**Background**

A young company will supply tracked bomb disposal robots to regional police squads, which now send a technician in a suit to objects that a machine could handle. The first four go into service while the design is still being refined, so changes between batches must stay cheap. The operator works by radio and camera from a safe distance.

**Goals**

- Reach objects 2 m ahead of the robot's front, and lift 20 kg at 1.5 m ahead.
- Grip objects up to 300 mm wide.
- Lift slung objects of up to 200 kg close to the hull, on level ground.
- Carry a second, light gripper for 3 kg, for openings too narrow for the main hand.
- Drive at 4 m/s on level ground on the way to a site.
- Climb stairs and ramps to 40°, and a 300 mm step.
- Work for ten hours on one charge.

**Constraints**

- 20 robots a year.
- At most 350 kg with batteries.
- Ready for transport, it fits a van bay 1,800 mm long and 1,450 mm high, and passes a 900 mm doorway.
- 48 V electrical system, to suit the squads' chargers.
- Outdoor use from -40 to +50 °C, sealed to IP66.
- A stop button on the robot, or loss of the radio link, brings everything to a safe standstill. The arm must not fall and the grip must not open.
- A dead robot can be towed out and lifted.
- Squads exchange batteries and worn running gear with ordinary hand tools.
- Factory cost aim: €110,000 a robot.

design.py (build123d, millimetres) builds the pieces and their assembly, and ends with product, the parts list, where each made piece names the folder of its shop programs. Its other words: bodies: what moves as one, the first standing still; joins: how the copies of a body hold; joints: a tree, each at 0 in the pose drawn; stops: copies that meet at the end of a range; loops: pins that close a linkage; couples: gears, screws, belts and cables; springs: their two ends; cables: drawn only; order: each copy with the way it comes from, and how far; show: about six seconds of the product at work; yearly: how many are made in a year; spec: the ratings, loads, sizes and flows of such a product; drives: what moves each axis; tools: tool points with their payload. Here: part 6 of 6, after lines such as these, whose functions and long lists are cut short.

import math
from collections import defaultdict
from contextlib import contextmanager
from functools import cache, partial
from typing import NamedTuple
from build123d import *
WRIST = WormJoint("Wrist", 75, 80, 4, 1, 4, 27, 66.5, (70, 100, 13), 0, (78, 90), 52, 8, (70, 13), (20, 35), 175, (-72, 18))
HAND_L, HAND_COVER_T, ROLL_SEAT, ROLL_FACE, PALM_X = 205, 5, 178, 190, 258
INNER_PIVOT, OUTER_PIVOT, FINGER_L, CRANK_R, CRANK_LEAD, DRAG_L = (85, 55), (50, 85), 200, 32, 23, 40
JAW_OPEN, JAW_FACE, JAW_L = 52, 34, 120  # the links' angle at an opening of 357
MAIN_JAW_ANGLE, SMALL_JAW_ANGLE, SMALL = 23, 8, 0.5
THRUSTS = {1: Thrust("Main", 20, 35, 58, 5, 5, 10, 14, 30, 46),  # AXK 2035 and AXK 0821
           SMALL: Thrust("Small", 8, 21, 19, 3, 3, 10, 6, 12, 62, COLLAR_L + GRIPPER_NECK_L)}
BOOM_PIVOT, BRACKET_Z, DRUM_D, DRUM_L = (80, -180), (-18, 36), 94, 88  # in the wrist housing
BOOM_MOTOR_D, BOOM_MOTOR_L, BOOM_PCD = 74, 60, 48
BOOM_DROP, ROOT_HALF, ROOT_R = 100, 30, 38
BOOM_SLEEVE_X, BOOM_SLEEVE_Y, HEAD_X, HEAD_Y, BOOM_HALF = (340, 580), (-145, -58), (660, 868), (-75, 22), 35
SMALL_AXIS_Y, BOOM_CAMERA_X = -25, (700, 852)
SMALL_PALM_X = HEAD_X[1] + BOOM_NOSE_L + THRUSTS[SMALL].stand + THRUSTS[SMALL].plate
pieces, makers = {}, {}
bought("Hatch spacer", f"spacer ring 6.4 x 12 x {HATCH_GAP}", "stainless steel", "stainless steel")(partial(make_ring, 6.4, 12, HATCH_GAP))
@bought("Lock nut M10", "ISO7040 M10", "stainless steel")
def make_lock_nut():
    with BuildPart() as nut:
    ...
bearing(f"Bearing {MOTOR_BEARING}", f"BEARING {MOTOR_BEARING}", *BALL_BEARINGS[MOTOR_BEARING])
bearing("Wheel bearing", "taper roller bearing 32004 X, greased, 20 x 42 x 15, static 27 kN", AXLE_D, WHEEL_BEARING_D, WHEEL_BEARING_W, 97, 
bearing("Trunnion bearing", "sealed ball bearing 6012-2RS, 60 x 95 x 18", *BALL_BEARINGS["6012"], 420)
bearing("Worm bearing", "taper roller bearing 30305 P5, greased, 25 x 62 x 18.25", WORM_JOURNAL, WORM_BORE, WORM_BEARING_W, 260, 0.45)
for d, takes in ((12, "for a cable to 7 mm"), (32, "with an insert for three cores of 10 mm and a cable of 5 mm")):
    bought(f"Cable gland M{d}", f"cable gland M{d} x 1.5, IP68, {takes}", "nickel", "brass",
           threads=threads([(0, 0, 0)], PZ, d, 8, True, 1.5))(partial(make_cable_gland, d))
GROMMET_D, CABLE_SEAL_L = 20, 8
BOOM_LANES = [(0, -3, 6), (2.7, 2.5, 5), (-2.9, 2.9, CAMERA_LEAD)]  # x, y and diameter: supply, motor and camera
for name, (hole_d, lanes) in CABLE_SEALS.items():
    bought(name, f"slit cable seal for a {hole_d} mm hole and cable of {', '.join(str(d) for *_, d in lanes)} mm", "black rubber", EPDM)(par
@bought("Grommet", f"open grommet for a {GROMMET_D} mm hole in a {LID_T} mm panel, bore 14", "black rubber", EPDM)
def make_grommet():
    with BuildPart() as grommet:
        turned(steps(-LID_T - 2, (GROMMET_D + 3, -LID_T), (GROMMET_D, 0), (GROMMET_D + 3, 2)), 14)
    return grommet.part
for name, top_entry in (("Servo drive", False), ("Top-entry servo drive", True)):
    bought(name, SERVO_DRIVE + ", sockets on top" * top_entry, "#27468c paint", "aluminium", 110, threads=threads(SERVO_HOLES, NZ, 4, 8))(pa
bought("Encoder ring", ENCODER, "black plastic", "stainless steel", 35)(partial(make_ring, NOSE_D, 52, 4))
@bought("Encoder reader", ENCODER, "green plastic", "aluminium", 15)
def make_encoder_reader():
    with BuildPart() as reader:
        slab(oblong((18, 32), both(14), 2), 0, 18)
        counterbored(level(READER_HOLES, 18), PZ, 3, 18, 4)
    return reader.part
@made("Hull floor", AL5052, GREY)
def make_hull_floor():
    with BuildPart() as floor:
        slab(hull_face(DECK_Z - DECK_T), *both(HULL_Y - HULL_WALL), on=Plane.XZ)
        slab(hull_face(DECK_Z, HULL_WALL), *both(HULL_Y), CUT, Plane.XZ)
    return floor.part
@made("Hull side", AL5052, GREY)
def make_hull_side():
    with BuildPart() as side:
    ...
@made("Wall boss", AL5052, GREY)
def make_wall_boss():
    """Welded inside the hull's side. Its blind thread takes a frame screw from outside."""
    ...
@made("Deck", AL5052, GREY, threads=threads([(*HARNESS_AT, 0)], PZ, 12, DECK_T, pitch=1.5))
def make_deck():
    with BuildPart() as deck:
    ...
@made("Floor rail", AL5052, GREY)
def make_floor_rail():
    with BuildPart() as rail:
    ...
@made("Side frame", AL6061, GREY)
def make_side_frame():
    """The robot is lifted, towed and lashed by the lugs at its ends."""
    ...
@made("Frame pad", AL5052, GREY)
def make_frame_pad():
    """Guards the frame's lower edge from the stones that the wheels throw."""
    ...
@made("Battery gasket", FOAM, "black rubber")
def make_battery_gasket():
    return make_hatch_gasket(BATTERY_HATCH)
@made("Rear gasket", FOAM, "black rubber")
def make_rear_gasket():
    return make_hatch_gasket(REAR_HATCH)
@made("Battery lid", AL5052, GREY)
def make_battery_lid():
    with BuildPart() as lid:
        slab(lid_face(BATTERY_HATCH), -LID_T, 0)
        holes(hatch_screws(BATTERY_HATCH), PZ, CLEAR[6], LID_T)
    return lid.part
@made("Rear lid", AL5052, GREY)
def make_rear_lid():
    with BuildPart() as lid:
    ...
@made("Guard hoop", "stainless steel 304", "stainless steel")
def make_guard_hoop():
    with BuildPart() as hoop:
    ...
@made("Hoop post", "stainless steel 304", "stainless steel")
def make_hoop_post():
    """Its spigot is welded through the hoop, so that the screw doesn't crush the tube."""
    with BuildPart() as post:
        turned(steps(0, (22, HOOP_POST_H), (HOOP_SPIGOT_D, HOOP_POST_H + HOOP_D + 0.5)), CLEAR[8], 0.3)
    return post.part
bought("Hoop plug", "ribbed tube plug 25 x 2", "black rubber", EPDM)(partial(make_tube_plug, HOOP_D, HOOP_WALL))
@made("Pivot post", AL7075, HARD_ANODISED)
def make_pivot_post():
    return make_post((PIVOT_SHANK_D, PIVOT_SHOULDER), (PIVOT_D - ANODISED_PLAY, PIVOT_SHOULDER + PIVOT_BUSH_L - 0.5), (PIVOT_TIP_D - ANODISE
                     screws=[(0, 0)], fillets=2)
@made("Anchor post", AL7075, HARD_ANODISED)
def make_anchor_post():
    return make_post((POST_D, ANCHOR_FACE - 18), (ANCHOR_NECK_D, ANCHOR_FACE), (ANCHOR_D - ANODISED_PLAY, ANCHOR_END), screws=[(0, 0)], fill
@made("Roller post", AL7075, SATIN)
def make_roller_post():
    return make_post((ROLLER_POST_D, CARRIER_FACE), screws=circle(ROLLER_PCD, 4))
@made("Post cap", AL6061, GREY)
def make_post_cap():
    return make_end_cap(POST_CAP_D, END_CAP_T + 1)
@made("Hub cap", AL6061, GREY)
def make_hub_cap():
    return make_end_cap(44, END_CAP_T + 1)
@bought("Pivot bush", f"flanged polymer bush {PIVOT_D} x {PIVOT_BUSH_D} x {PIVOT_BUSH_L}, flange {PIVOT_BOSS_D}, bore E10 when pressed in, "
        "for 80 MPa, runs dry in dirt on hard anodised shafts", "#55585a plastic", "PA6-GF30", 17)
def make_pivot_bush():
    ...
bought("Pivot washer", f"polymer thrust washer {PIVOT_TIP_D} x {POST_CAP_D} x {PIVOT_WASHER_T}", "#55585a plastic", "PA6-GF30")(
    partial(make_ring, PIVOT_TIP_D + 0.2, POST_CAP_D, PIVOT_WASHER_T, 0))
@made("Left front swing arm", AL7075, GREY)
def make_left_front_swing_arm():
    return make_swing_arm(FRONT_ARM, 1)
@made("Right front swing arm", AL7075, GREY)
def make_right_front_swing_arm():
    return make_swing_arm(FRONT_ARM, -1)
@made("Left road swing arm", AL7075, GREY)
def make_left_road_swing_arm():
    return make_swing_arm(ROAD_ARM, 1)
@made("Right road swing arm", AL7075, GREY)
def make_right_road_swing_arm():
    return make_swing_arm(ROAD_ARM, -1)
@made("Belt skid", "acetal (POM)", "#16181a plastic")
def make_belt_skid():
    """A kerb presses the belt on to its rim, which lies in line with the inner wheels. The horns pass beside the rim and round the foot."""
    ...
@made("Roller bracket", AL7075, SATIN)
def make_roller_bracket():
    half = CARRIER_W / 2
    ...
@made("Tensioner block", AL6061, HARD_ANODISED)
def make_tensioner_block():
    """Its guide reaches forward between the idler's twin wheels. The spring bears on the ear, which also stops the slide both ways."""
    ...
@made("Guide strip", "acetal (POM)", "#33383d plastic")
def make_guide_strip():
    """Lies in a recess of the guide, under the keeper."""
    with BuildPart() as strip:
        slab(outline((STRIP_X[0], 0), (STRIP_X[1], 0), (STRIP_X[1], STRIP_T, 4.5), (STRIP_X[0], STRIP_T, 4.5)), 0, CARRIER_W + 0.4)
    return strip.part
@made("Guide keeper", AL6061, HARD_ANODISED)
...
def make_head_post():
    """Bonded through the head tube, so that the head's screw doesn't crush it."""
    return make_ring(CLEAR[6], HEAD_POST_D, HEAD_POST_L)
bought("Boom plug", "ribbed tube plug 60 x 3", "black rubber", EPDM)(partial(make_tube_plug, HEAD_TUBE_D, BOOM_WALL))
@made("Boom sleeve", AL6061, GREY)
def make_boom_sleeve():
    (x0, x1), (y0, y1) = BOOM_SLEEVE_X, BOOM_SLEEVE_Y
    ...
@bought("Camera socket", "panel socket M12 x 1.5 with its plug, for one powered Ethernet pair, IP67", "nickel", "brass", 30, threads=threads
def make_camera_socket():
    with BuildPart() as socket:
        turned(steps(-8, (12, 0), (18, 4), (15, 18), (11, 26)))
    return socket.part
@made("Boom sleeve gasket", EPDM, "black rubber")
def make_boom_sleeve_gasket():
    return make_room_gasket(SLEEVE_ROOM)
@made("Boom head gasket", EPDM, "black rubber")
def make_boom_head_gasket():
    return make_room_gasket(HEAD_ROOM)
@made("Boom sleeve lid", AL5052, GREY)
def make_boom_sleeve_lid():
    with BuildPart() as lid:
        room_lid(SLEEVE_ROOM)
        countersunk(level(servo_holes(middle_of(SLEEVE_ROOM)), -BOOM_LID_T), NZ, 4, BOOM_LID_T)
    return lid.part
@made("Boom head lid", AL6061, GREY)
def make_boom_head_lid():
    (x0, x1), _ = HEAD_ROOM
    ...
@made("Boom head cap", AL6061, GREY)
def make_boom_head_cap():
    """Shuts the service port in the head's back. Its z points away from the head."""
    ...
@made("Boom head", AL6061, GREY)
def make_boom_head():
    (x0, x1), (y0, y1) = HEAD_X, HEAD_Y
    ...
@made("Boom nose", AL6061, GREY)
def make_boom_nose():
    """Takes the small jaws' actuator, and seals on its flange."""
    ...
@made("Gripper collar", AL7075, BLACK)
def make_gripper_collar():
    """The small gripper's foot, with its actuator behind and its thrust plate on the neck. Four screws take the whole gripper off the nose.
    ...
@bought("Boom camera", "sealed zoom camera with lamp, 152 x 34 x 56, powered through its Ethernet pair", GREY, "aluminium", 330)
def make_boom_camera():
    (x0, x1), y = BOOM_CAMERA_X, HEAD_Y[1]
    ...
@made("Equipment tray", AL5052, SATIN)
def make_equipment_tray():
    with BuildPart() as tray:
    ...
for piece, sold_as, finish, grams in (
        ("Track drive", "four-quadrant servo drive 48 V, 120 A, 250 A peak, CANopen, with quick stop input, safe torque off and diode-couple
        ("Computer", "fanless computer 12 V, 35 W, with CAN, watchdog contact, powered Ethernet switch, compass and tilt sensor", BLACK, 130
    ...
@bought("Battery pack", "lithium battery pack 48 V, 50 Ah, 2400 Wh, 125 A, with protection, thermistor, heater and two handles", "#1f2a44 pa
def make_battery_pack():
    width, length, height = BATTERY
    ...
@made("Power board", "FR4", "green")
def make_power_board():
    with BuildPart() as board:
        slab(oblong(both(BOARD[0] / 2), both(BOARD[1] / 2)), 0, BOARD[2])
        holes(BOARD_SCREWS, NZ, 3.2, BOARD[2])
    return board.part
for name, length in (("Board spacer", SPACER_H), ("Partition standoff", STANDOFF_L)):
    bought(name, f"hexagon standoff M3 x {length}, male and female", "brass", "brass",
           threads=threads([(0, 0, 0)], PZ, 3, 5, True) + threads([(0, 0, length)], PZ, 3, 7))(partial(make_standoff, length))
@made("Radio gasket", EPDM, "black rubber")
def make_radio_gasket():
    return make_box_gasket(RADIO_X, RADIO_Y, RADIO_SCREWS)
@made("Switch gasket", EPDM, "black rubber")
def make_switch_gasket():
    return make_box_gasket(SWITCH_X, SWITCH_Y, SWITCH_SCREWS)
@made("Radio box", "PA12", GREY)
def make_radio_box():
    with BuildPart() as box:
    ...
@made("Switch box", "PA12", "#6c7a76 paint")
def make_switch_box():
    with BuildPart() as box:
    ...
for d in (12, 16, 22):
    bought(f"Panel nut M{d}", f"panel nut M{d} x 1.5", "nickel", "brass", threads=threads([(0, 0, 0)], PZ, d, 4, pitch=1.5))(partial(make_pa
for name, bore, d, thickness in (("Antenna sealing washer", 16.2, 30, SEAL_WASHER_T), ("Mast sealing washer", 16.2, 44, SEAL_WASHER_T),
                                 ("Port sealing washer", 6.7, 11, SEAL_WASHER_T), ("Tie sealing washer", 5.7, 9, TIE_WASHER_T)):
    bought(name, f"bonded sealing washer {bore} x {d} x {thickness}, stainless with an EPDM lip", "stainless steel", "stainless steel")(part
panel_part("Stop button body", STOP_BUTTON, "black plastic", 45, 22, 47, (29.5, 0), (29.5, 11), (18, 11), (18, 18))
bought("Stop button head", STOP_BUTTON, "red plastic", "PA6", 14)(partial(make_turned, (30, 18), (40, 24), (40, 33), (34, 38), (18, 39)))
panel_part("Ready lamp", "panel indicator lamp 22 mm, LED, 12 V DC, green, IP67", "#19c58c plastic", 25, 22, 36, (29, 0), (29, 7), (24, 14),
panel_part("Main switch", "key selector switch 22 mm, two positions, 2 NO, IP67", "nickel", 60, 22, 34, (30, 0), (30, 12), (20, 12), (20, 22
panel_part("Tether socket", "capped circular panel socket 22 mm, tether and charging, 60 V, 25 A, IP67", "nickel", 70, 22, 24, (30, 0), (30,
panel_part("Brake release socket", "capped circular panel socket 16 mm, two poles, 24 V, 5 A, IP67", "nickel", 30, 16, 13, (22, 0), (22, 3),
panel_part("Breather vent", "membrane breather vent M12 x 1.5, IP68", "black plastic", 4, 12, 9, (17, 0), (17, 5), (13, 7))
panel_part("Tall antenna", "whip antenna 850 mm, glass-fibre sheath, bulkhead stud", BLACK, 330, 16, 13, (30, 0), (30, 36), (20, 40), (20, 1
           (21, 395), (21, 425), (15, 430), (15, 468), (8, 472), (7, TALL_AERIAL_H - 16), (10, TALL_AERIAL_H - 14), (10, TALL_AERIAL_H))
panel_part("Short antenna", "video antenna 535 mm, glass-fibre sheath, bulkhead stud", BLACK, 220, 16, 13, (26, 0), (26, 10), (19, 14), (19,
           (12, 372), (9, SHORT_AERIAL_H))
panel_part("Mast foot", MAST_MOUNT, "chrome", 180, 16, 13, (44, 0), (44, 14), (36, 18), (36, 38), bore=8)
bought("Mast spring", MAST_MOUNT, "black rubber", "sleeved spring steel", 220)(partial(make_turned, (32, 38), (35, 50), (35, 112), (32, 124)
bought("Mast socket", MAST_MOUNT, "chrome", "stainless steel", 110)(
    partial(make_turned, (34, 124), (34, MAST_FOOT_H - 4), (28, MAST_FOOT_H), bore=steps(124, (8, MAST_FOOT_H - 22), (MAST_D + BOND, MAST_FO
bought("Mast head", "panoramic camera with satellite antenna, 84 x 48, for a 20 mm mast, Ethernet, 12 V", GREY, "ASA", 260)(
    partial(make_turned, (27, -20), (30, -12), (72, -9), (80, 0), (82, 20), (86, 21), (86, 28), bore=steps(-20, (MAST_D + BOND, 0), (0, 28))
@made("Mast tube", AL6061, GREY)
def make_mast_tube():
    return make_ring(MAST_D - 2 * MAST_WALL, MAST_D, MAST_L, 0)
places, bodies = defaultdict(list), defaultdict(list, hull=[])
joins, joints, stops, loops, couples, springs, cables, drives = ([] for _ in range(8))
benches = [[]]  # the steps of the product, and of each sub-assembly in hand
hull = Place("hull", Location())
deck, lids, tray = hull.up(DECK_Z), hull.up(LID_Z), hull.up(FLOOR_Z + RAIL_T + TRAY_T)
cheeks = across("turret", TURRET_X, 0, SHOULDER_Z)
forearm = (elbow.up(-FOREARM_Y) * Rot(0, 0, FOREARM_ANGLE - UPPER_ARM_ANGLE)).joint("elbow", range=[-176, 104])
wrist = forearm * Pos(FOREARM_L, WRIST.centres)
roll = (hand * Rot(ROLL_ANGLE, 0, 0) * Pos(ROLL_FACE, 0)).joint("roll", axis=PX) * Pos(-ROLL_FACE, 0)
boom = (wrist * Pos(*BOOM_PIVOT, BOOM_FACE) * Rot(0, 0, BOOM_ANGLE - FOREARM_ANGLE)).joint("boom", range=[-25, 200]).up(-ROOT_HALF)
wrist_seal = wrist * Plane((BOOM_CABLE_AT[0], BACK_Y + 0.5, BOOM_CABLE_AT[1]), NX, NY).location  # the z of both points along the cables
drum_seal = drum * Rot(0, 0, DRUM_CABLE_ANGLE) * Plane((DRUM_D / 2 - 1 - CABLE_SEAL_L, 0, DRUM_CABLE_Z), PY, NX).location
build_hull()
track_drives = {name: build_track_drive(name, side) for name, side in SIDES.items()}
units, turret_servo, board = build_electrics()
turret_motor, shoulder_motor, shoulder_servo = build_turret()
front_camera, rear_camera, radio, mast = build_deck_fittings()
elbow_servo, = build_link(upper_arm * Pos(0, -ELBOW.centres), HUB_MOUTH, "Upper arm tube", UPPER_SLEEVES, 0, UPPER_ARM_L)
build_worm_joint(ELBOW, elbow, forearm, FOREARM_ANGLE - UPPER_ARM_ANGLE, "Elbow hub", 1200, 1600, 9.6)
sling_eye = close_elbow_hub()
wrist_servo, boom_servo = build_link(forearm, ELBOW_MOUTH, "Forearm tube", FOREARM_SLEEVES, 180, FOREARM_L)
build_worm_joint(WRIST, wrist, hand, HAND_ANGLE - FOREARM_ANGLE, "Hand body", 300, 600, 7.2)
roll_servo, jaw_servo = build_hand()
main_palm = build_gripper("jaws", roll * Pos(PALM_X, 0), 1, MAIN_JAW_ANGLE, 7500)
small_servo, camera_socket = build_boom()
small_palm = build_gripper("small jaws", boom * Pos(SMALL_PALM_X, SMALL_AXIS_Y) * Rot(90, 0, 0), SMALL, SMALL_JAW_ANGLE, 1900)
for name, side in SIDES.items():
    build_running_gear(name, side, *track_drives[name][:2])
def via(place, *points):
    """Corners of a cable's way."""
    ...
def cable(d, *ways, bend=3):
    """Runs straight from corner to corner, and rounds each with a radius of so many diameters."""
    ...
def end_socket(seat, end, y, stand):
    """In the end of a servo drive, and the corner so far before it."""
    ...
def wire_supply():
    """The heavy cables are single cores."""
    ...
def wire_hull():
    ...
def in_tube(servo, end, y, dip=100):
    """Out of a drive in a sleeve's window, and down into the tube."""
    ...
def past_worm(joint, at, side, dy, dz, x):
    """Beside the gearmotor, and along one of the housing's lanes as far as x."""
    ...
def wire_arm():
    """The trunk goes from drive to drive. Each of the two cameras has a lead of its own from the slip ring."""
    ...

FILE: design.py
def wire_boom(camera_lead):
    """Three cables leave the wrist's housing: the supply of the small jaws' drive, the boom's motor cable and the camera's lead."""
    starts = [in_tube(boom_servo, -1, 12), in_tube(boom_servo, -1, 2), camera_lead]
    ways, hole_x = [], BOOM_CABLE_AT[0]
    for start, (x, y, _) in zip(starts, BOOM_LANES):
        ways.append(start + via(forearm, (760, 2 * x - 12, -22 - 2 * y)) + past_worm(WRIST, wrist, -1, 0.9 * x, -0.9 * y, hole_x - x)
                    + via(wrist_seal, (x, y, 7)) + via(drum_seal, (x, y, -CABLE_SEAL_L - 7)))
    supply, motor, camera = BOOM_LANES
    cable(motor[2], ways[1], via(drum_seal, (*motor[:2], 6), (motor[0], DRUM_CABLE_Z + DRUM_L + 10 - BOOM_MOTOR_L, 22)))
    cable(supply[2], ways[0], via(drum_seal, (*supply[:2], DRUM_D / 2 - 1 - CABLE_SEAL_L + 2)),
          via(boom, (2, 2, ROOT_HALF), (2, 2, 0), (-12, 3 - BOOM_DROP, 0), (SLEEVE_ROOM[0][0] + 12, 3 - BOOM_DROP, -6)),
          end_socket(small_servo, -1, 0, 6)[::-1])
    cable(camera[2], ways[2], via(drum_seal, (*camera[:2], DRUM_D / 2 - 1 - CABLE_SEAL_L - 2)),
          via(boom, (-3, -2, ROOT_HALF), (-3, -2, 6), (-18, -3 - BOOM_DROP, 6), (CAMERA_SOCKET_X, -3 - BOOM_DROP, 0)), via(camera_socket, (0, 0, -8)))
    plug_x, plug_y = BOOM_CAMERA_X[0] - 20, HEAD_Y[1] + 20
    cable(7, via(camera_socket, (0, 0, 26), (0, 0, 52)), via(boom, (520, plug_y - 14, 0), (570, plug_y + 2, 0), (620, plug_y + 3, 0), (plug_x - 25, plug_y, 0), (plug_x, plug_y, 0)), bend=7)
    cable(5, end_socket(small_servo, 1, 0, 8),
          via(boom, (535, -BOOM_DROP, -13), (HEAD_CABLE_X - 35, -BOOM_DROP, -13), (HEAD_CABLE_X, -BOOM_DROP, 0), (HEAD_CABLE_X, SMALL_AXIS_Y, 0),
              (SMALL_PALM_X + jaw_motor_z(SMALL) - THRUSTS[SMALL].motor_l, SMALL_AXIS_Y, 0)))


wire_supply()
wire_hull()
wire_boom(wire_arm())

def copies(piece):
    shape = makers[piece]()
    return [place * shape for place in places[piece]]


if __name__ == "__main__":
    assembly = Compound(children=[
        *copies("Hull floor"),  # Hull floor
        *copies("Hull side"),  # Hull side
        *copies("Wall boss"),  # Wall boss
        *copies("Deck"),  # Deck
        *copies("Floor rail"),  # Floor rail
        *copies("Side frame"),  # Side frame
        *copies("Frame pad"),  # Frame pad
        *copies("Battery gasket"),  # Battery gasket
        *copies("Rear gasket"),  # Rear gasket
        *copies("Battery lid"),  # Battery lid
        *copies("Rear lid"),  # Rear lid
        *copies("Guard hoop"),  # Guard hoop
        *copies("Hoop post"),  # Hoop post
        *copies("Pivot post"),  # Pivot post
        *copies("Anchor post"),  # Anchor post
        *copies("Roller post"),  # Roller post
        *copies("Post cap"),  # Post cap
        *copies("Pivot washer"),  # Pivot washer
        *copies("Hub cap"),  # Hub cap
        *copies("Left front swing arm"),  # Left front swing arm
        *copies("Right front swing arm"),  # Right front swing arm
        *copies("Left road swing arm"),  # Left road swing arm
        *copies("Right road swing arm"),  # Right road swing arm
        *copies("Belt skid"),  # Belt skid
        *copies("Roller bracket"),  # Roller bracket
        *copies("Tensioner block"),  # Tensioner block
        *copies("Guide strip"),  # Guide strip
        *copies("Guide keeper"),  # Guide keeper
        *copies("Idler slide"),  # Idler slide
        *copies("Wheel axle"),  # Wheel axle
        *copies("Axle shim"),  # Axle shim
        *copies("Wheel seal"),  # Wheel seal
        *copies("Big wheel"),  # Big wheel
        *copies("Road wheel"),  # Road wheel
        *copies("Roller wheel"),  # Roller wheel
        *copies("Big tyre"),  # Big tyre
        *copies("Road tyre"),  # Road tyre
        *copies("Roller tyre"),  # Roller tyre
        *copies("Road spring"),  # Road spring
        *copies("End spring"),  # End spring
        *copies("Idler spring"),  # Idler spring
        *copies("Sprocket drum"),  # Sprocket drum
        *copies("Sprocket star"),  # Sprocket star
        *copies("Sprocket cap"),  # Sprocket cap
        *copies("Arm motor housing"),  # Arm motor housing
        *copies("Shoulder motor housing"),  # Shoulder motor housing
        *copies("Track motor housing"),  # Track motor housing
        *copies("Arm motor shaft"),  # Arm motor shaft
        *copies("Track motor shaft"),  # Track motor shaft
        *copies("Arm motor shield"),  # Arm motor shield
        *copies("Track motor shield"),  # Track motor shield
        *copies("Arm motor cap"),  # Arm motor cap
        *copies("Track motor cap"),  # Track motor cap
        *copies("Turret housing"),  # Turret housing
        *copies("Turret plate"),  # Turret plate
        *copies("Turret tube"),  # Turret tube
        *copies("Cable duct"),  # Cable duct
        *copies("Drive cheek"),  # Drive cheek
        *copies("Bearing cheek"),  # Bearing cheek
        *copies("Cheek gasket"),  # Cheek gasket
        *copies("Cheek cover"),  # Cheek cover
        *copies("Shoulder shroud"),  # Shoulder shroud
        *copies("Shoulder hub"),  # Shoulder hub
        *copies("Trunnion"),  # Trunnion
        *copies("Upper arm tube"),  # Upper arm tube
        *copies("Forearm tube"),  # Forearm tube
        *copies("Tube stub"),  # Tube stub
        *copies("Link flange"),  # Link flange
        *copies("Link sleeve"),  # Link sleeve
        *copies("Sleeve gasket"),  # Sleeve gasket
        *copies("Sleeve lid"),  # Sleeve lid
        *copies("Elbow hub"),  # Elbow hub
        *copies("Elbow hub lid"),  # Elbow hub lid
        *copies("Worm cap"),  # Worm cap
        *copies("Seal carrier"),  # Seal carrier
        *copies("Motor sleeve"),  # Motor sleeve
        *copies("Elbow housing"),  # Elbow housing
        *copies("Wrist housing"),  # Wrist housing
        *copies("Elbow cover"),  # Elbow cover
        *copies("Wrist cover"),  # Wrist cover
        *copies("Elbow seal ring"),  # Elbow seal ring
        *copies("Wrist seal ring"),  # Wrist seal ring
        *copies("Elbow shaft"),  # Elbow shaft
        *copies("Wrist shaft"),  # Wrist shaft
        *copies("Elbow partition"),  # Elbow partition
        *copies("Wrist partition"),  # Wrist partition
        *copies("Hand body"),  # Hand body
        *copies("Hand gasket"),  # Hand gasket
        *copies("Hand cover"),  # Hand cover
        *copies("Hand pad"),  # Hand pad
        *copies("Camera hood"),  # Camera hood
        *copies("Nose ring"),  # Nose ring
        *copies("Roll flange"),  # Roll flange
        *copies("Main palm"),  # Main palm
        *copies("Small palm"),  # Small palm
        *copies("Main thrust plate"),  # Main thrust plate
        *copies("Small thrust plate"),  # Small thrust plate
        *copies("Main drive link"),  # Main drive link
        *copies("Small drive link"),  # Small drive link
        *copies("Main outer link"),  # Main outer link
        *copies("Small outer link"),  # Small outer link
        *copies("Main drag link"),  # Main drag link
        *copies("Small drag link"),  # Small drag link
        *copies("Main jaw"),  # Main jaw
        *copies("Small jaw"),  # Small jaw
        *copies("Main jaw pad"),  # Main jaw pad
        *copies("Small jaw pad"),  # Small jaw pad
        *copies("Main jaw nut"),  # Main jaw nut
        *copies("Small jaw nut"),  # Small jaw nut
        *copies("Main lead screw"),  # Main lead screw
        *copies("Small lead screw"),  # Small lead screw
        *copies("Boom bracket"),  # Boom bracket
        *copies("Boom drum"),  # Boom drum
        *copies("Boom root"),  # Boom root
        *copies("Boom root gasket"),  # Boom root gasket
        *copies("Boom root lid"),  # Boom root lid
        *copies("Boom tube"),  # Boom tube
        *copies("Head tube"),  # Head tube
        *copies("Head post"),  # Head post
        *copies("Boom sleeve"),  # Boom sleeve
        *copies("Boom sleeve gasket"),  # Boom sleeve gasket
        *copies("Boom head gasket"),  # Boom head gasket
        *copies("Boom sleeve lid"),  # Boom sleeve lid
        *copies("Boom head lid"),  # Boom head lid
        *copies("Boom head cap"),  # Boom head cap
        *copies("Boom head"),  # Boom head
        *copies("Boom nose"),  # Boom nose
        *copies("Gripper collar"),  # Gripper collar
        *copies("Equipment tray"),  # Equipment tray
        *copies("Power board"),  # Power board
        *copies("Radio gasket"),  # Radio gasket
        *copies("Switch gasket"),  # Switch gasket
        *copies("Radio box"),  # Radio box
        *copies("Switch box"),  # Switch box
        *copies("Mast tube"),  # Mast tube
        *copies("Lock nut M10"),  # Lock nut M10
        *copies("Bearing 6003 inner ring"),  # Bearing 6003 inner ring
        *copies("Bearing 6003 outer ring"),  # Bearing 6003 outer ring
        *copies("Wheel bearing inner ring"),  # Wheel bearing inner ring
        *copies("Wheel bearing outer ring"),  # Wheel bearing outer ring
        *copies("Trunnion bearing inner ring"),  # Trunnion bearing inner ring
        *copies("Trunnion bearing outer ring"),  # Trunnion bearing outer ring
        *copies("Worm bearing inner ring"),  # Worm bearing inner ring
        *copies("Worm bearing outer ring"),  # Worm bearing outer ring
        *copies("Cable gland M12"),  # Cable gland M12
        *copies("Cable gland M32"),  # Cable gland M32
        *copies("Camera lead seal"),  # Camera lead seal
        *copies("Motor cable seal"),  # Motor cable seal
        *copies("Boom cable seal"),  # Boom cable seal
        *copies("Jaw cable seal"),  # Jaw cable seal
        *copies("Grommet"),  # Grommet
        *copies("Servo drive"),  # Servo drive
        *copies("Top-entry servo drive"),  # Top-entry servo drive
        *copies("Encoder ring"),  # Encoder ring
        *copies("Encoder reader"),  # Encoder reader
        *copies("Hoop plug"),  # Hoop plug
        *copies("Pivot bush"),  # Pivot bush
        *copies("Draw rod with thread lock"),  # Draw rod with thread lock
        *copies("Shock body"),  # Shock body
        *copies("Shock rod"),  # Shock rod
        *copies("Shock eye bush"),  # Shock eye bush
        *copies("Shock collar"),  # Shock collar
        *copies("Shock knob"),  # Shock knob
        *copies("Spring retainer"),  # Spring retainer
        *copies("Stroke spacer"),  # Stroke spacer
        *copies("Track belt"),  # Track belt
        *copies("Bearing spring"),  # Bearing spring
        *copies("Arm motor stator"),  # Arm motor stator
        *copies("Arm motor rotor"),  # Arm motor rotor
        *copies("Arm brake body"),  # Arm brake body
        *copies("Arm brake disc"),  # Arm brake disc
        *copies("Arm motor encoder"),  # Arm motor encoder
        *copies("Arm encoder wheel"),  # Arm encoder wheel
        *copies("Track motor stator"),  # Track motor stator
        *copies("Track motor rotor"),  # Track motor rotor
        *copies("Track brake body"),  # Track brake body
        *copies("Track brake disc"),  # Track brake disc
        *copies("Track motor encoder"),  # Track motor encoder
        *copies("Track encoder wheel"),  # Track encoder wheel
        *copies("Shoulder reducer input"),  # Shoulder reducer input
        *copies("Turret reducer input"),  # Turret reducer input
        *copies("Track reducer input"),  # Track reducer input
        *copies("Turret reducer case"),  # Turret reducer case
        *copies("Turret encoder socket"),  # Turret encoder socket
        *copies("Shoulder reducer case"),  # Shoulder reducer case
        *copies("Shoulder reducer output"),  # Shoulder reducer output
        *copies("Turret reducer output"),  # Turret reducer output
        *copies("Track reducer case"),  # Track reducer case
        *copies("Track reducer output"),  # Track reducer output
        *copies("Turret seal"),  # Turret seal
        *copies("Trunnion seal"),  # Trunnion seal
        *copies("Slewing bearing outer ring"),  # Slewing bearing outer ring
        *copies("Slewing bearing inner ring"),  # Slewing bearing inner ring
        *copies("Turret slip ring rotor"),  # Turret slip ring rotor
        *copies("Turret slip ring stator"),  # Turret slip ring stator
        *copies("Sling eye"),  # Sling eye
        *copies("Worm seal"),  # Worm seal
        *copies("Partition seal"),  # Partition seal
        *copies("Grease plug"),  # Grease plug
        *copies("Worm shim"),  # Worm shim
        *copies("Carrier O-ring"),  # Carrier O-ring
        *copies("Hub lid O-ring"),  # Hub lid O-ring
        *copies("Slip clutch"),  # Slip clutch
        *copies("Elbow gearmotor"),  # Elbow gearmotor
        *copies("Elbow gearmotor shaft"),  # Elbow gearmotor shaft
        *copies("Elbow bearing inner ring"),  # Elbow bearing inner ring
        *copies("Elbow bearing outer ring"),  # Elbow bearing outer ring
        *copies("Elbow seal"),  # Elbow seal
        *copies("Elbow partition O-ring"),  # Elbow partition O-ring
        *copies("Elbow cover O-ring"),  # Elbow cover O-ring
        *copies("Wrist gearmotor"),  # Wrist gearmotor
        *copies("Wrist gearmotor shaft"),  # Wrist gearmotor shaft
        *copies("Wrist bearing inner ring"),  # Wrist bearing inner ring
        *copies("Wrist bearing outer ring"),  # Wrist bearing outer ring
        *copies("Wrist seal"),  # Wrist seal
        *copies("Wrist partition O-ring"),  # Wrist partition O-ring
        *copies("Wrist cover O-ring"),  # Wrist cover O-ring
        *copies("Elbow worm"),  # Elbow worm
        *copies("Elbow worm wheel"),  # Elbow worm wheel
        *copies("Wrist worm"),  # Wrist worm
        *copies("Wrist worm wheel"),  # Wrist worm wheel
        *copies("Wrist camera"),  # Wrist camera
        *copies("Roll actuator"),  # Roll actuator
        *copies("Roll actuator output"),  # Roll actuator output
        *copies("Capsule slip ring stator"),  # Capsule slip ring stator
        *copies("Capsule slip ring rotor"),  # Capsule slip ring rotor
        *copies("Roll seal"),  # Roll seal
        *copies("Main jaw actuator"),  # Main jaw actuator
        *copies("Main jaw O-ring"),  # Main jaw O-ring
        *copies("Main screw bush"),  # Main screw bush
        *copies("Main thrust bearing cage"),  # Main thrust bearing cage
        *copies("Main thrust bearing washer"),  # Main thrust bearing washer
        *copies("Main jaw actuator output"),  # Main jaw actuator output
        *copies("Small jaw actuator"),  # Small jaw actuator
        *copies("Small jaw O-ring"),  # Small jaw O-ring
        *copies("Small screw bush"),  # Small screw bush
        *copies("Small thrust bearing cage"),  # Small thrust bearing cage
        *copies("Small thrust bearing washer"),  # Small thrust bearing washer
        *copies("Small jaw actuator output"),  # Small jaw actuator output
        *copies("Boom actuator"),  # Boom actuator
        *copies("Boom actuator output"),  # Boom actuator output
        *copies("Boom plug"),  # Boom plug
        *copies("Camera socket"),  # Camera socket
        *copies("Boom camera"),  # Boom camera
        *copies("Track drive"),  # Track drive
        *copies("Computer"),  # Computer
        *copies("Converter"),  # Converter
        *copies("Contactor"),  # Contactor
        *copies("Main fuse"),  # Main fuse
        *copies("Fuse block"),  # Fuse block
        *copies("Safety relay"),  # Safety relay
        *copies("Drive camera"),  # Drive camera
        *copies("Radio"),  # Radio
        *copies("Battery pack"),  # Battery pack
        *copies("Board spacer"),  # Board spacer
        *copies("Partition standoff"),  # Partition standoff
        *copies("Panel nut M12"),  # Panel nut M12
        *copies("Panel nut M16"),  # Panel nut M16
        *copies("Panel nut M22"),  # Panel nut M22
        *copies("Antenna sealing washer"),  # Antenna sealing washer
        *copies("Mast sealing washer"),  # Mast sealing washer
        *copies("Port sealing washer"),  # Port sealing washer
        *copies("Tie sealing washer"),  # Tie sealing washer
        *copies("Stop button body"),  # Stop button body
        *copies("Stop button head"),  # Stop button head
        *copies("Ready lamp"),  # Ready lamp
        *copies("Main switch"),  # Main switch
        *copies("Tether socket"),  # Tether socket
        *copies("Brake release socket"),  # Brake release socket
        *copies("Breather vent"),  # Breather vent
        *copies("Tall antenna"),  # Tall antenna
        *copies("Short antenna"),  # Short antenna
        *copies("Mast foot"),  # Mast foot
        *copies("Mast spring"),  # Mast spring
        *copies("Mast socket"),  # Mast socket
        *copies("Mast head"),  # Mast head
        *copies("Dowel pin 8x20"),  # Dowel pin 8x20
        *copies("Cap screw M8x30 with thread lock"),  # Cap screw M8x30 with thread lock
        *copies("Key 5x5x16"),  # Key 5x5x16
        *copies("Cap screw M4x55 with thread lock"),  # Cap screw M4x55 with thread lock
        *copies("Cap screw M5x90 with thread lock"),  # Cap screw M5x90 with thread lock
        *copies("Cap screw M5x20 with thread lock"),  # Cap screw M5x20 with thread lock
        *copies("Cap screw M5x10 with thread lock"),  # Cap screw M5x10 with thread lock
        *copies("Button screw M4x10 with thread lock"),  # Button screw M4x10 with thread lock
        *copies("Cap screw M3x6 with thread lock"),  # Cap screw M3x6 with thread lock
        *copies("Cap screw M6x16 with thread lock"),  # Cap screw M6x16 with thread lock
        *copies("Cap screw M8x35 with thread lock"),  # Cap screw M8x35 with thread lock
        *copies("Cap screw M8x20 with thread lock"),  # Cap screw M8x20 with thread lock
        *copies("Cap screw M4x30 with thread lock"),  # Cap screw M4x30 with thread lock
        *copies("Cap screw M10x40 with thread lock"),  # Cap screw M10x40 with thread lock
        *copies("Dowel pin 12x24"),  # Dowel pin 12x24
        *copies("Cap screw M12x35 with thread lock"),  # Cap screw M12x35 with thread lock
        *copies("Countersunk screw M6x16 with thread lock"),  # Countersunk screw M6x16 with thread lock
        *copies("Cap screw M3x20 with thread lock"),  # Cap screw M3x20 with thread lock
        *copies("Countersunk screw M4x12 with thread lock"),  # Countersunk screw M4x12 with thread lock
        *copies("Countersunk screw M4x16 with thread lock"),  # Countersunk screw M4x16 with thread lock
        *copies("Cap screw M10x25 with thread lock"),  # Cap screw M10x25 with thread lock
        *copies("Cap screw M5x25 with thread lock"),  # Cap screw M5x25 with thread lock
        *copies("Button screw M6x6 with thread lock"),  # Button screw M6x6 with thread lock
        *copies("Cap screw M8x45 with thread lock"),  # Cap screw M8x45 with thread lock
        *copies("Countersunk screw M10x25 with thread lock"),  # Countersunk screw M10x25 with thread lock
        *copies("Cap screw M8x25 with thread lock"),  # Cap screw M8x25 with thread lock
        *copies("Cap screw M5x12 with thread lock"),  # Cap screw M5x12 with thread lock
        *copies("Cap screw M8x60 with thread lock"),  # Cap screw M8x60 with thread lock
        *copies("Button screw M5x12 with thread lock"),  # Button screw M5x12 with thread lock
        *copies("Button screw M6x16"),  # Button screw M6x16
        *copies("Cap screw M10x30 with thread lock"),  # Cap screw M10x30 with thread lock
        *copies("Button screw M5x16 with thread lock"),  # Button screw M5x16 with thread lock
        *copies("Countersunk screw M4x10 with thread lock"),  # Countersunk screw M4x10 with thread lock
        *copies("Countersunk screw M5x10 with thread lock"),  # Countersunk screw M5x10 with thread lock
        *copies("Countersunk screw M5x20 with thread lock"),  # Countersunk screw M5x20 with thread lock
        *copies("Key 6x6x28"),  # Key 6x6x28
        *copies("Cap screw M5x16 with thread lock"),  # Cap screw M5x16 with thread lock
        *copies("Cap screw M6x90 with thread lock"),  # Cap screw M6x90 with thread lock
        *copies("Dowel pin 10x80"),  # Dowel pin 10x80
        *copies("Cap screw M10x45 with thread lock"),  # Cap screw M10x45 with thread lock
        *copies("Cap screw M4x10 with thread lock"),  # Cap screw M4x10 with thread lock
        *copies("Dowel pin 8x70"),  # Dowel pin 8x70
        *copies("Cap screw M8x80 with thread lock"),  # Cap screw M8x80 with thread lock
        *copies("Cap screw M3x10 with nylon patch"),  # Cap screw M3x10 with nylon patch
        *copies("Cap screw M4x20 with thread lock"),  # Cap screw M4x20 with thread lock
        *copies("Dowel pin 5x12"),  # Dowel pin 5x12
        *copies("Button screw M4x8 with thread lock"),  # Button screw M4x8 with thread lock
        *copies("Cap screw M4x16 with thread lock"),  # Cap screw M4x16 with thread lock
        *copies("Cap screw M4x12 with thread lock"),  # Cap screw M4x12 with thread lock
        *copies("Dowel pin 8x45"),  # Dowel pin 8x45
        *copies("Dowel pin 12x70"),  # Dowel pin 12x70
        *copies("Dowel pin 12x90"),  # Dowel pin 12x90
        *copies("Dowel pin 8x16"),  # Dowel pin 8x16
        *copies("Cap screw M8x55 with thread lock"),  # Cap screw M8x55 with thread lock
        *copies("Countersunk screw M3x8 with thread lock"),  # Countersunk screw M3x8 with thread lock
        *copies("Countersunk screw M3x16 with thread lock"),  # Countersunk screw M3x16 with thread lock
        *copies("Cap screw M6x70 with thread lock"),  # Cap screw M6x70 with thread lock
        *copies("Cap screw M4x35 with thread lock"),  # Cap screw M4x35 with thread lock
        *copies("Countersunk screw M4x8 with thread lock"),  # Countersunk screw M4x8 with thread lock
        *copies("Countersunk screw M3x10 with thread lock"),  # Countersunk screw M3x10 with thread lock
        *copies("Cap screw M2x12 with thread lock"),  # Cap screw M2x12 with thread lock
        *copies("Dowel pin 4x22"),  # Dowel pin 4x22
        *copies("Dowel pin 4x35"),  # Dowel pin 4x35
        *copies("Dowel pin 6x35"),  # Dowel pin 6x35
        *copies("Key 12x8x80"),  # Key 12x8x80
        *copies("Countersunk screw M8x20 with thread lock"),  # Countersunk screw M8x20 with thread lock
        *copies("Cap screw M6x20 with thread lock"),  # Cap screw M6x20 with thread lock
        *copies("Cap screw M8x50 with thread lock"),  # Cap screw M8x50 with thread lock
        *copies("Countersunk screw M8x30 with thread lock"),  # Countersunk screw M8x30 with thread lock
        *copies("Dowel pin 10x36"),  # Dowel pin 10x36
        *copies("Countersunk screw M12x50 with thread lock"),  # Countersunk screw M12x50 with thread lock
        *copies("Hatch spacer"),  # Hatch spacer
        *copies("Cap screw M8x40 with thread lock"),  # Cap screw M8x40 with thread lock
        *copies("Cap screw M3x30 with thread lock"),  # Cap screw M3x30 with thread lock
        *copies("Cap screw M3x12 with thread lock"),  # Cap screw M3x12 with thread lock
        *copies("Dowel pin 6x30"),  # Dowel pin 6x30
        *copies("Dowel pin 6x55"),  # Dowel pin 6x55
    ])

GRIP_X = INNER_PIVOT[0] + FINGER_L + JAW_L / 2
SHOW_AXES = ("left track", "right track", "turret", "shoulder", "elbow", "wrist", "roll", "jaws", "boom", "small jaws")
SHOW = [(1.1, 360, 360, 20, 0, 0, 0, 0, 15, 0, 0),
        (1.8, 360, 360, 20, 66, 20, -32, -8, 15, 30, 0),
        (0.6, 360, 360, 20, 66, 20, -32, -8, -3, 30, 0),
        (1.5, 0, 0, -30, 15, 5, -3, -98, -3, 30, 0),
        (1.1, 0, 0, -30, 15, 5, -3, -98, -3, 160, 10)]
product = {
    "name": "Tracked bomb disposal robot",
    "yearly": 20,
    "pieces": pieces,
    "bodies": dict(bodies),
    # Rigid flanges (turret, cheeks, duct, trunnion, reducers, motors, tube stubs, link flanges, worm caps, seal rings, nose ring, boom drum, nose and head cap)
    # go together with liquid flange sealant, which is neither drawn nor listed. Keys sit in tight seats, listed as press
    # The worm rooms are filled through their plugs with synthetic fluid grease, NLGI 00: 0.35 litres in the elbow and 0.25 in the wrist.
    "joins": joins,
    "joints": joints,
    "stops": stops,
    "loops": loops,
    "couples": couples,
    "springs": springs,
    # 48 V: two packs in parallel, 100 Ah, on cores of 70 mm2 through the 250 A fuse and the contactor to both track drives, and back. The computer keeps
    #   all drives together under 240 A, at which these cores run 26 K warm. Behind the main fuse the fuse block takes 10 A to the converter,
    #   and 25 A from the charging socket. Behind the contactor it takes 25 A and 10 A to the arm. Its feeds are short cores of 25 mm2.
    #   Track drives (120 A, 250 A peak): three cores of 25 mm2 to each motor (100 A at 115 N m, 150 A on a slope of 45 degrees, 240 A peak),
    #   and one cable for its brake, encoder, Hall sensors and thermistor.
    #   Servo drives (20 A, 45 A peak), chained with 24 V, quick stop and CAN. Each feeds its motor, brake and encoders; the turret's absolute encoder
    #   has a lead from its socket on the reducer. The trunk, with 4 mm2 on 25 A, feeds turret (on the tray), shoulder (in the cheek) and elbow
    #   (in its sleeve), and the computer shares those 25 A between them. A pair of 1 mm2 on 10 A goes on to boom and wrist (in the sleeves),
    #   roll and jaws (in the hand) and small jaws (in the boom).
    # 24 V, 6 A from the converter through the safety relay: the brakes, switched by their drives, and each drive's safe torque off.
    #   24 V from outside, at the socket on the switch box, opens the two track brakes alone, so that a dead robot can be towed.
    # 12 V, 15 A from the converter through the power board: computer with all cameras and the mast head (4 A, fuse 7 A), radio (fuse 5 A),
    #   the contactor's coil (3.8 A to pull in, fuse 5 A), and the safety relay with the ready lamp (fuse 1 A).
    # The key starts the converter. Each of the safety relay's two channels runs through a contact of the stop button and one of the board's relay,
    # which opens at the operator's remote stop, when the computer's watchdog runs out, or when the computer has had no valid command for 0.5 s.
    # A stop is of category 1 (SS1): the instant contacts call the
    # drives' quick stop, which brakes the tracks at 2.5 m/s2 or less, and gives their energy back to the packs. After 2.5 s the delayed contacts drop
    # the contactor's coil and the 24 V rail, which takes power and torque from all drives by two separate ways, and the brakes close.
    # It starts again only if the contactor's mirror contact has closed.
    "cables": cables,
    "order": benches[0],
    "drives": drives,
    # The drives hold 20 kg at full reach, where the hull would tip at 15 kg. The computer keeps 20 kg within 2.3 m of the turret, and the wrist within 1.8 m;
    # there the end wheels are still on their stops, and the hull tips at 27 kg. From the joints' encoders and currents and its tilt sensor it knows the
    # load moment, and keeps the load under 75% of the tipping load on any slope. It holds the speed to what even a dead stop doesn't overturn: 1.5 m/s
    # as drawn, 1.2 m/s with 20 kg, 0.15 m/s with that load at 2.3 m. It gives 5 m/s only stowed, where locked belts skid before the tail lifts.
    # The greatest load, 200 kg, hangs from the eye on the elbow, within 0.65 m of the turret and with the forearm laid back; there the hull tips
    # at 235 kg, as its front springs give first, and the shoulder gives 1,500 N m. For the eye alone the computer allows 85% of the tipping load,
    # or 200 kg, and only on level ground.
    "tools": [{"on": main_palm, "at": roll.point(PALM_X + GRIP_X), "payload_kg": 20},
              {"on": small_palm, "at": boom.point(SMALL_PALM_X + SMALL * GRIP_X, SMALL_AXIS_Y), "payload_kg": 3}],
    "show": [{"move": dict(zip(SHOW_AXES, pose)), "seconds": seconds} for seconds, *pose in SHOW],
    # It stows in 1,600 x 850 x 1,280 with the shoulder at -38, the elbow at 84, the wrist at 59 and the boom at -25 degrees.
    # Stowed, it takes slopes to 35 degrees. On 45 degrees the arm points uphill, where the hull tips at 57 degrees or more.
    # Unless the arm points uphill, the computer stops the tracks at 35 degrees and lets them only back off.
    "spec": {"grams": 350000, "volts": 48, "ip": 66, "run_hours": 10, "use": "vehicle, outdoor", "celsius": [-40, 50],
             "loads": [{"on": sling_eye, "newtons": 1960, "way": [0, 0, -1]}]},
}
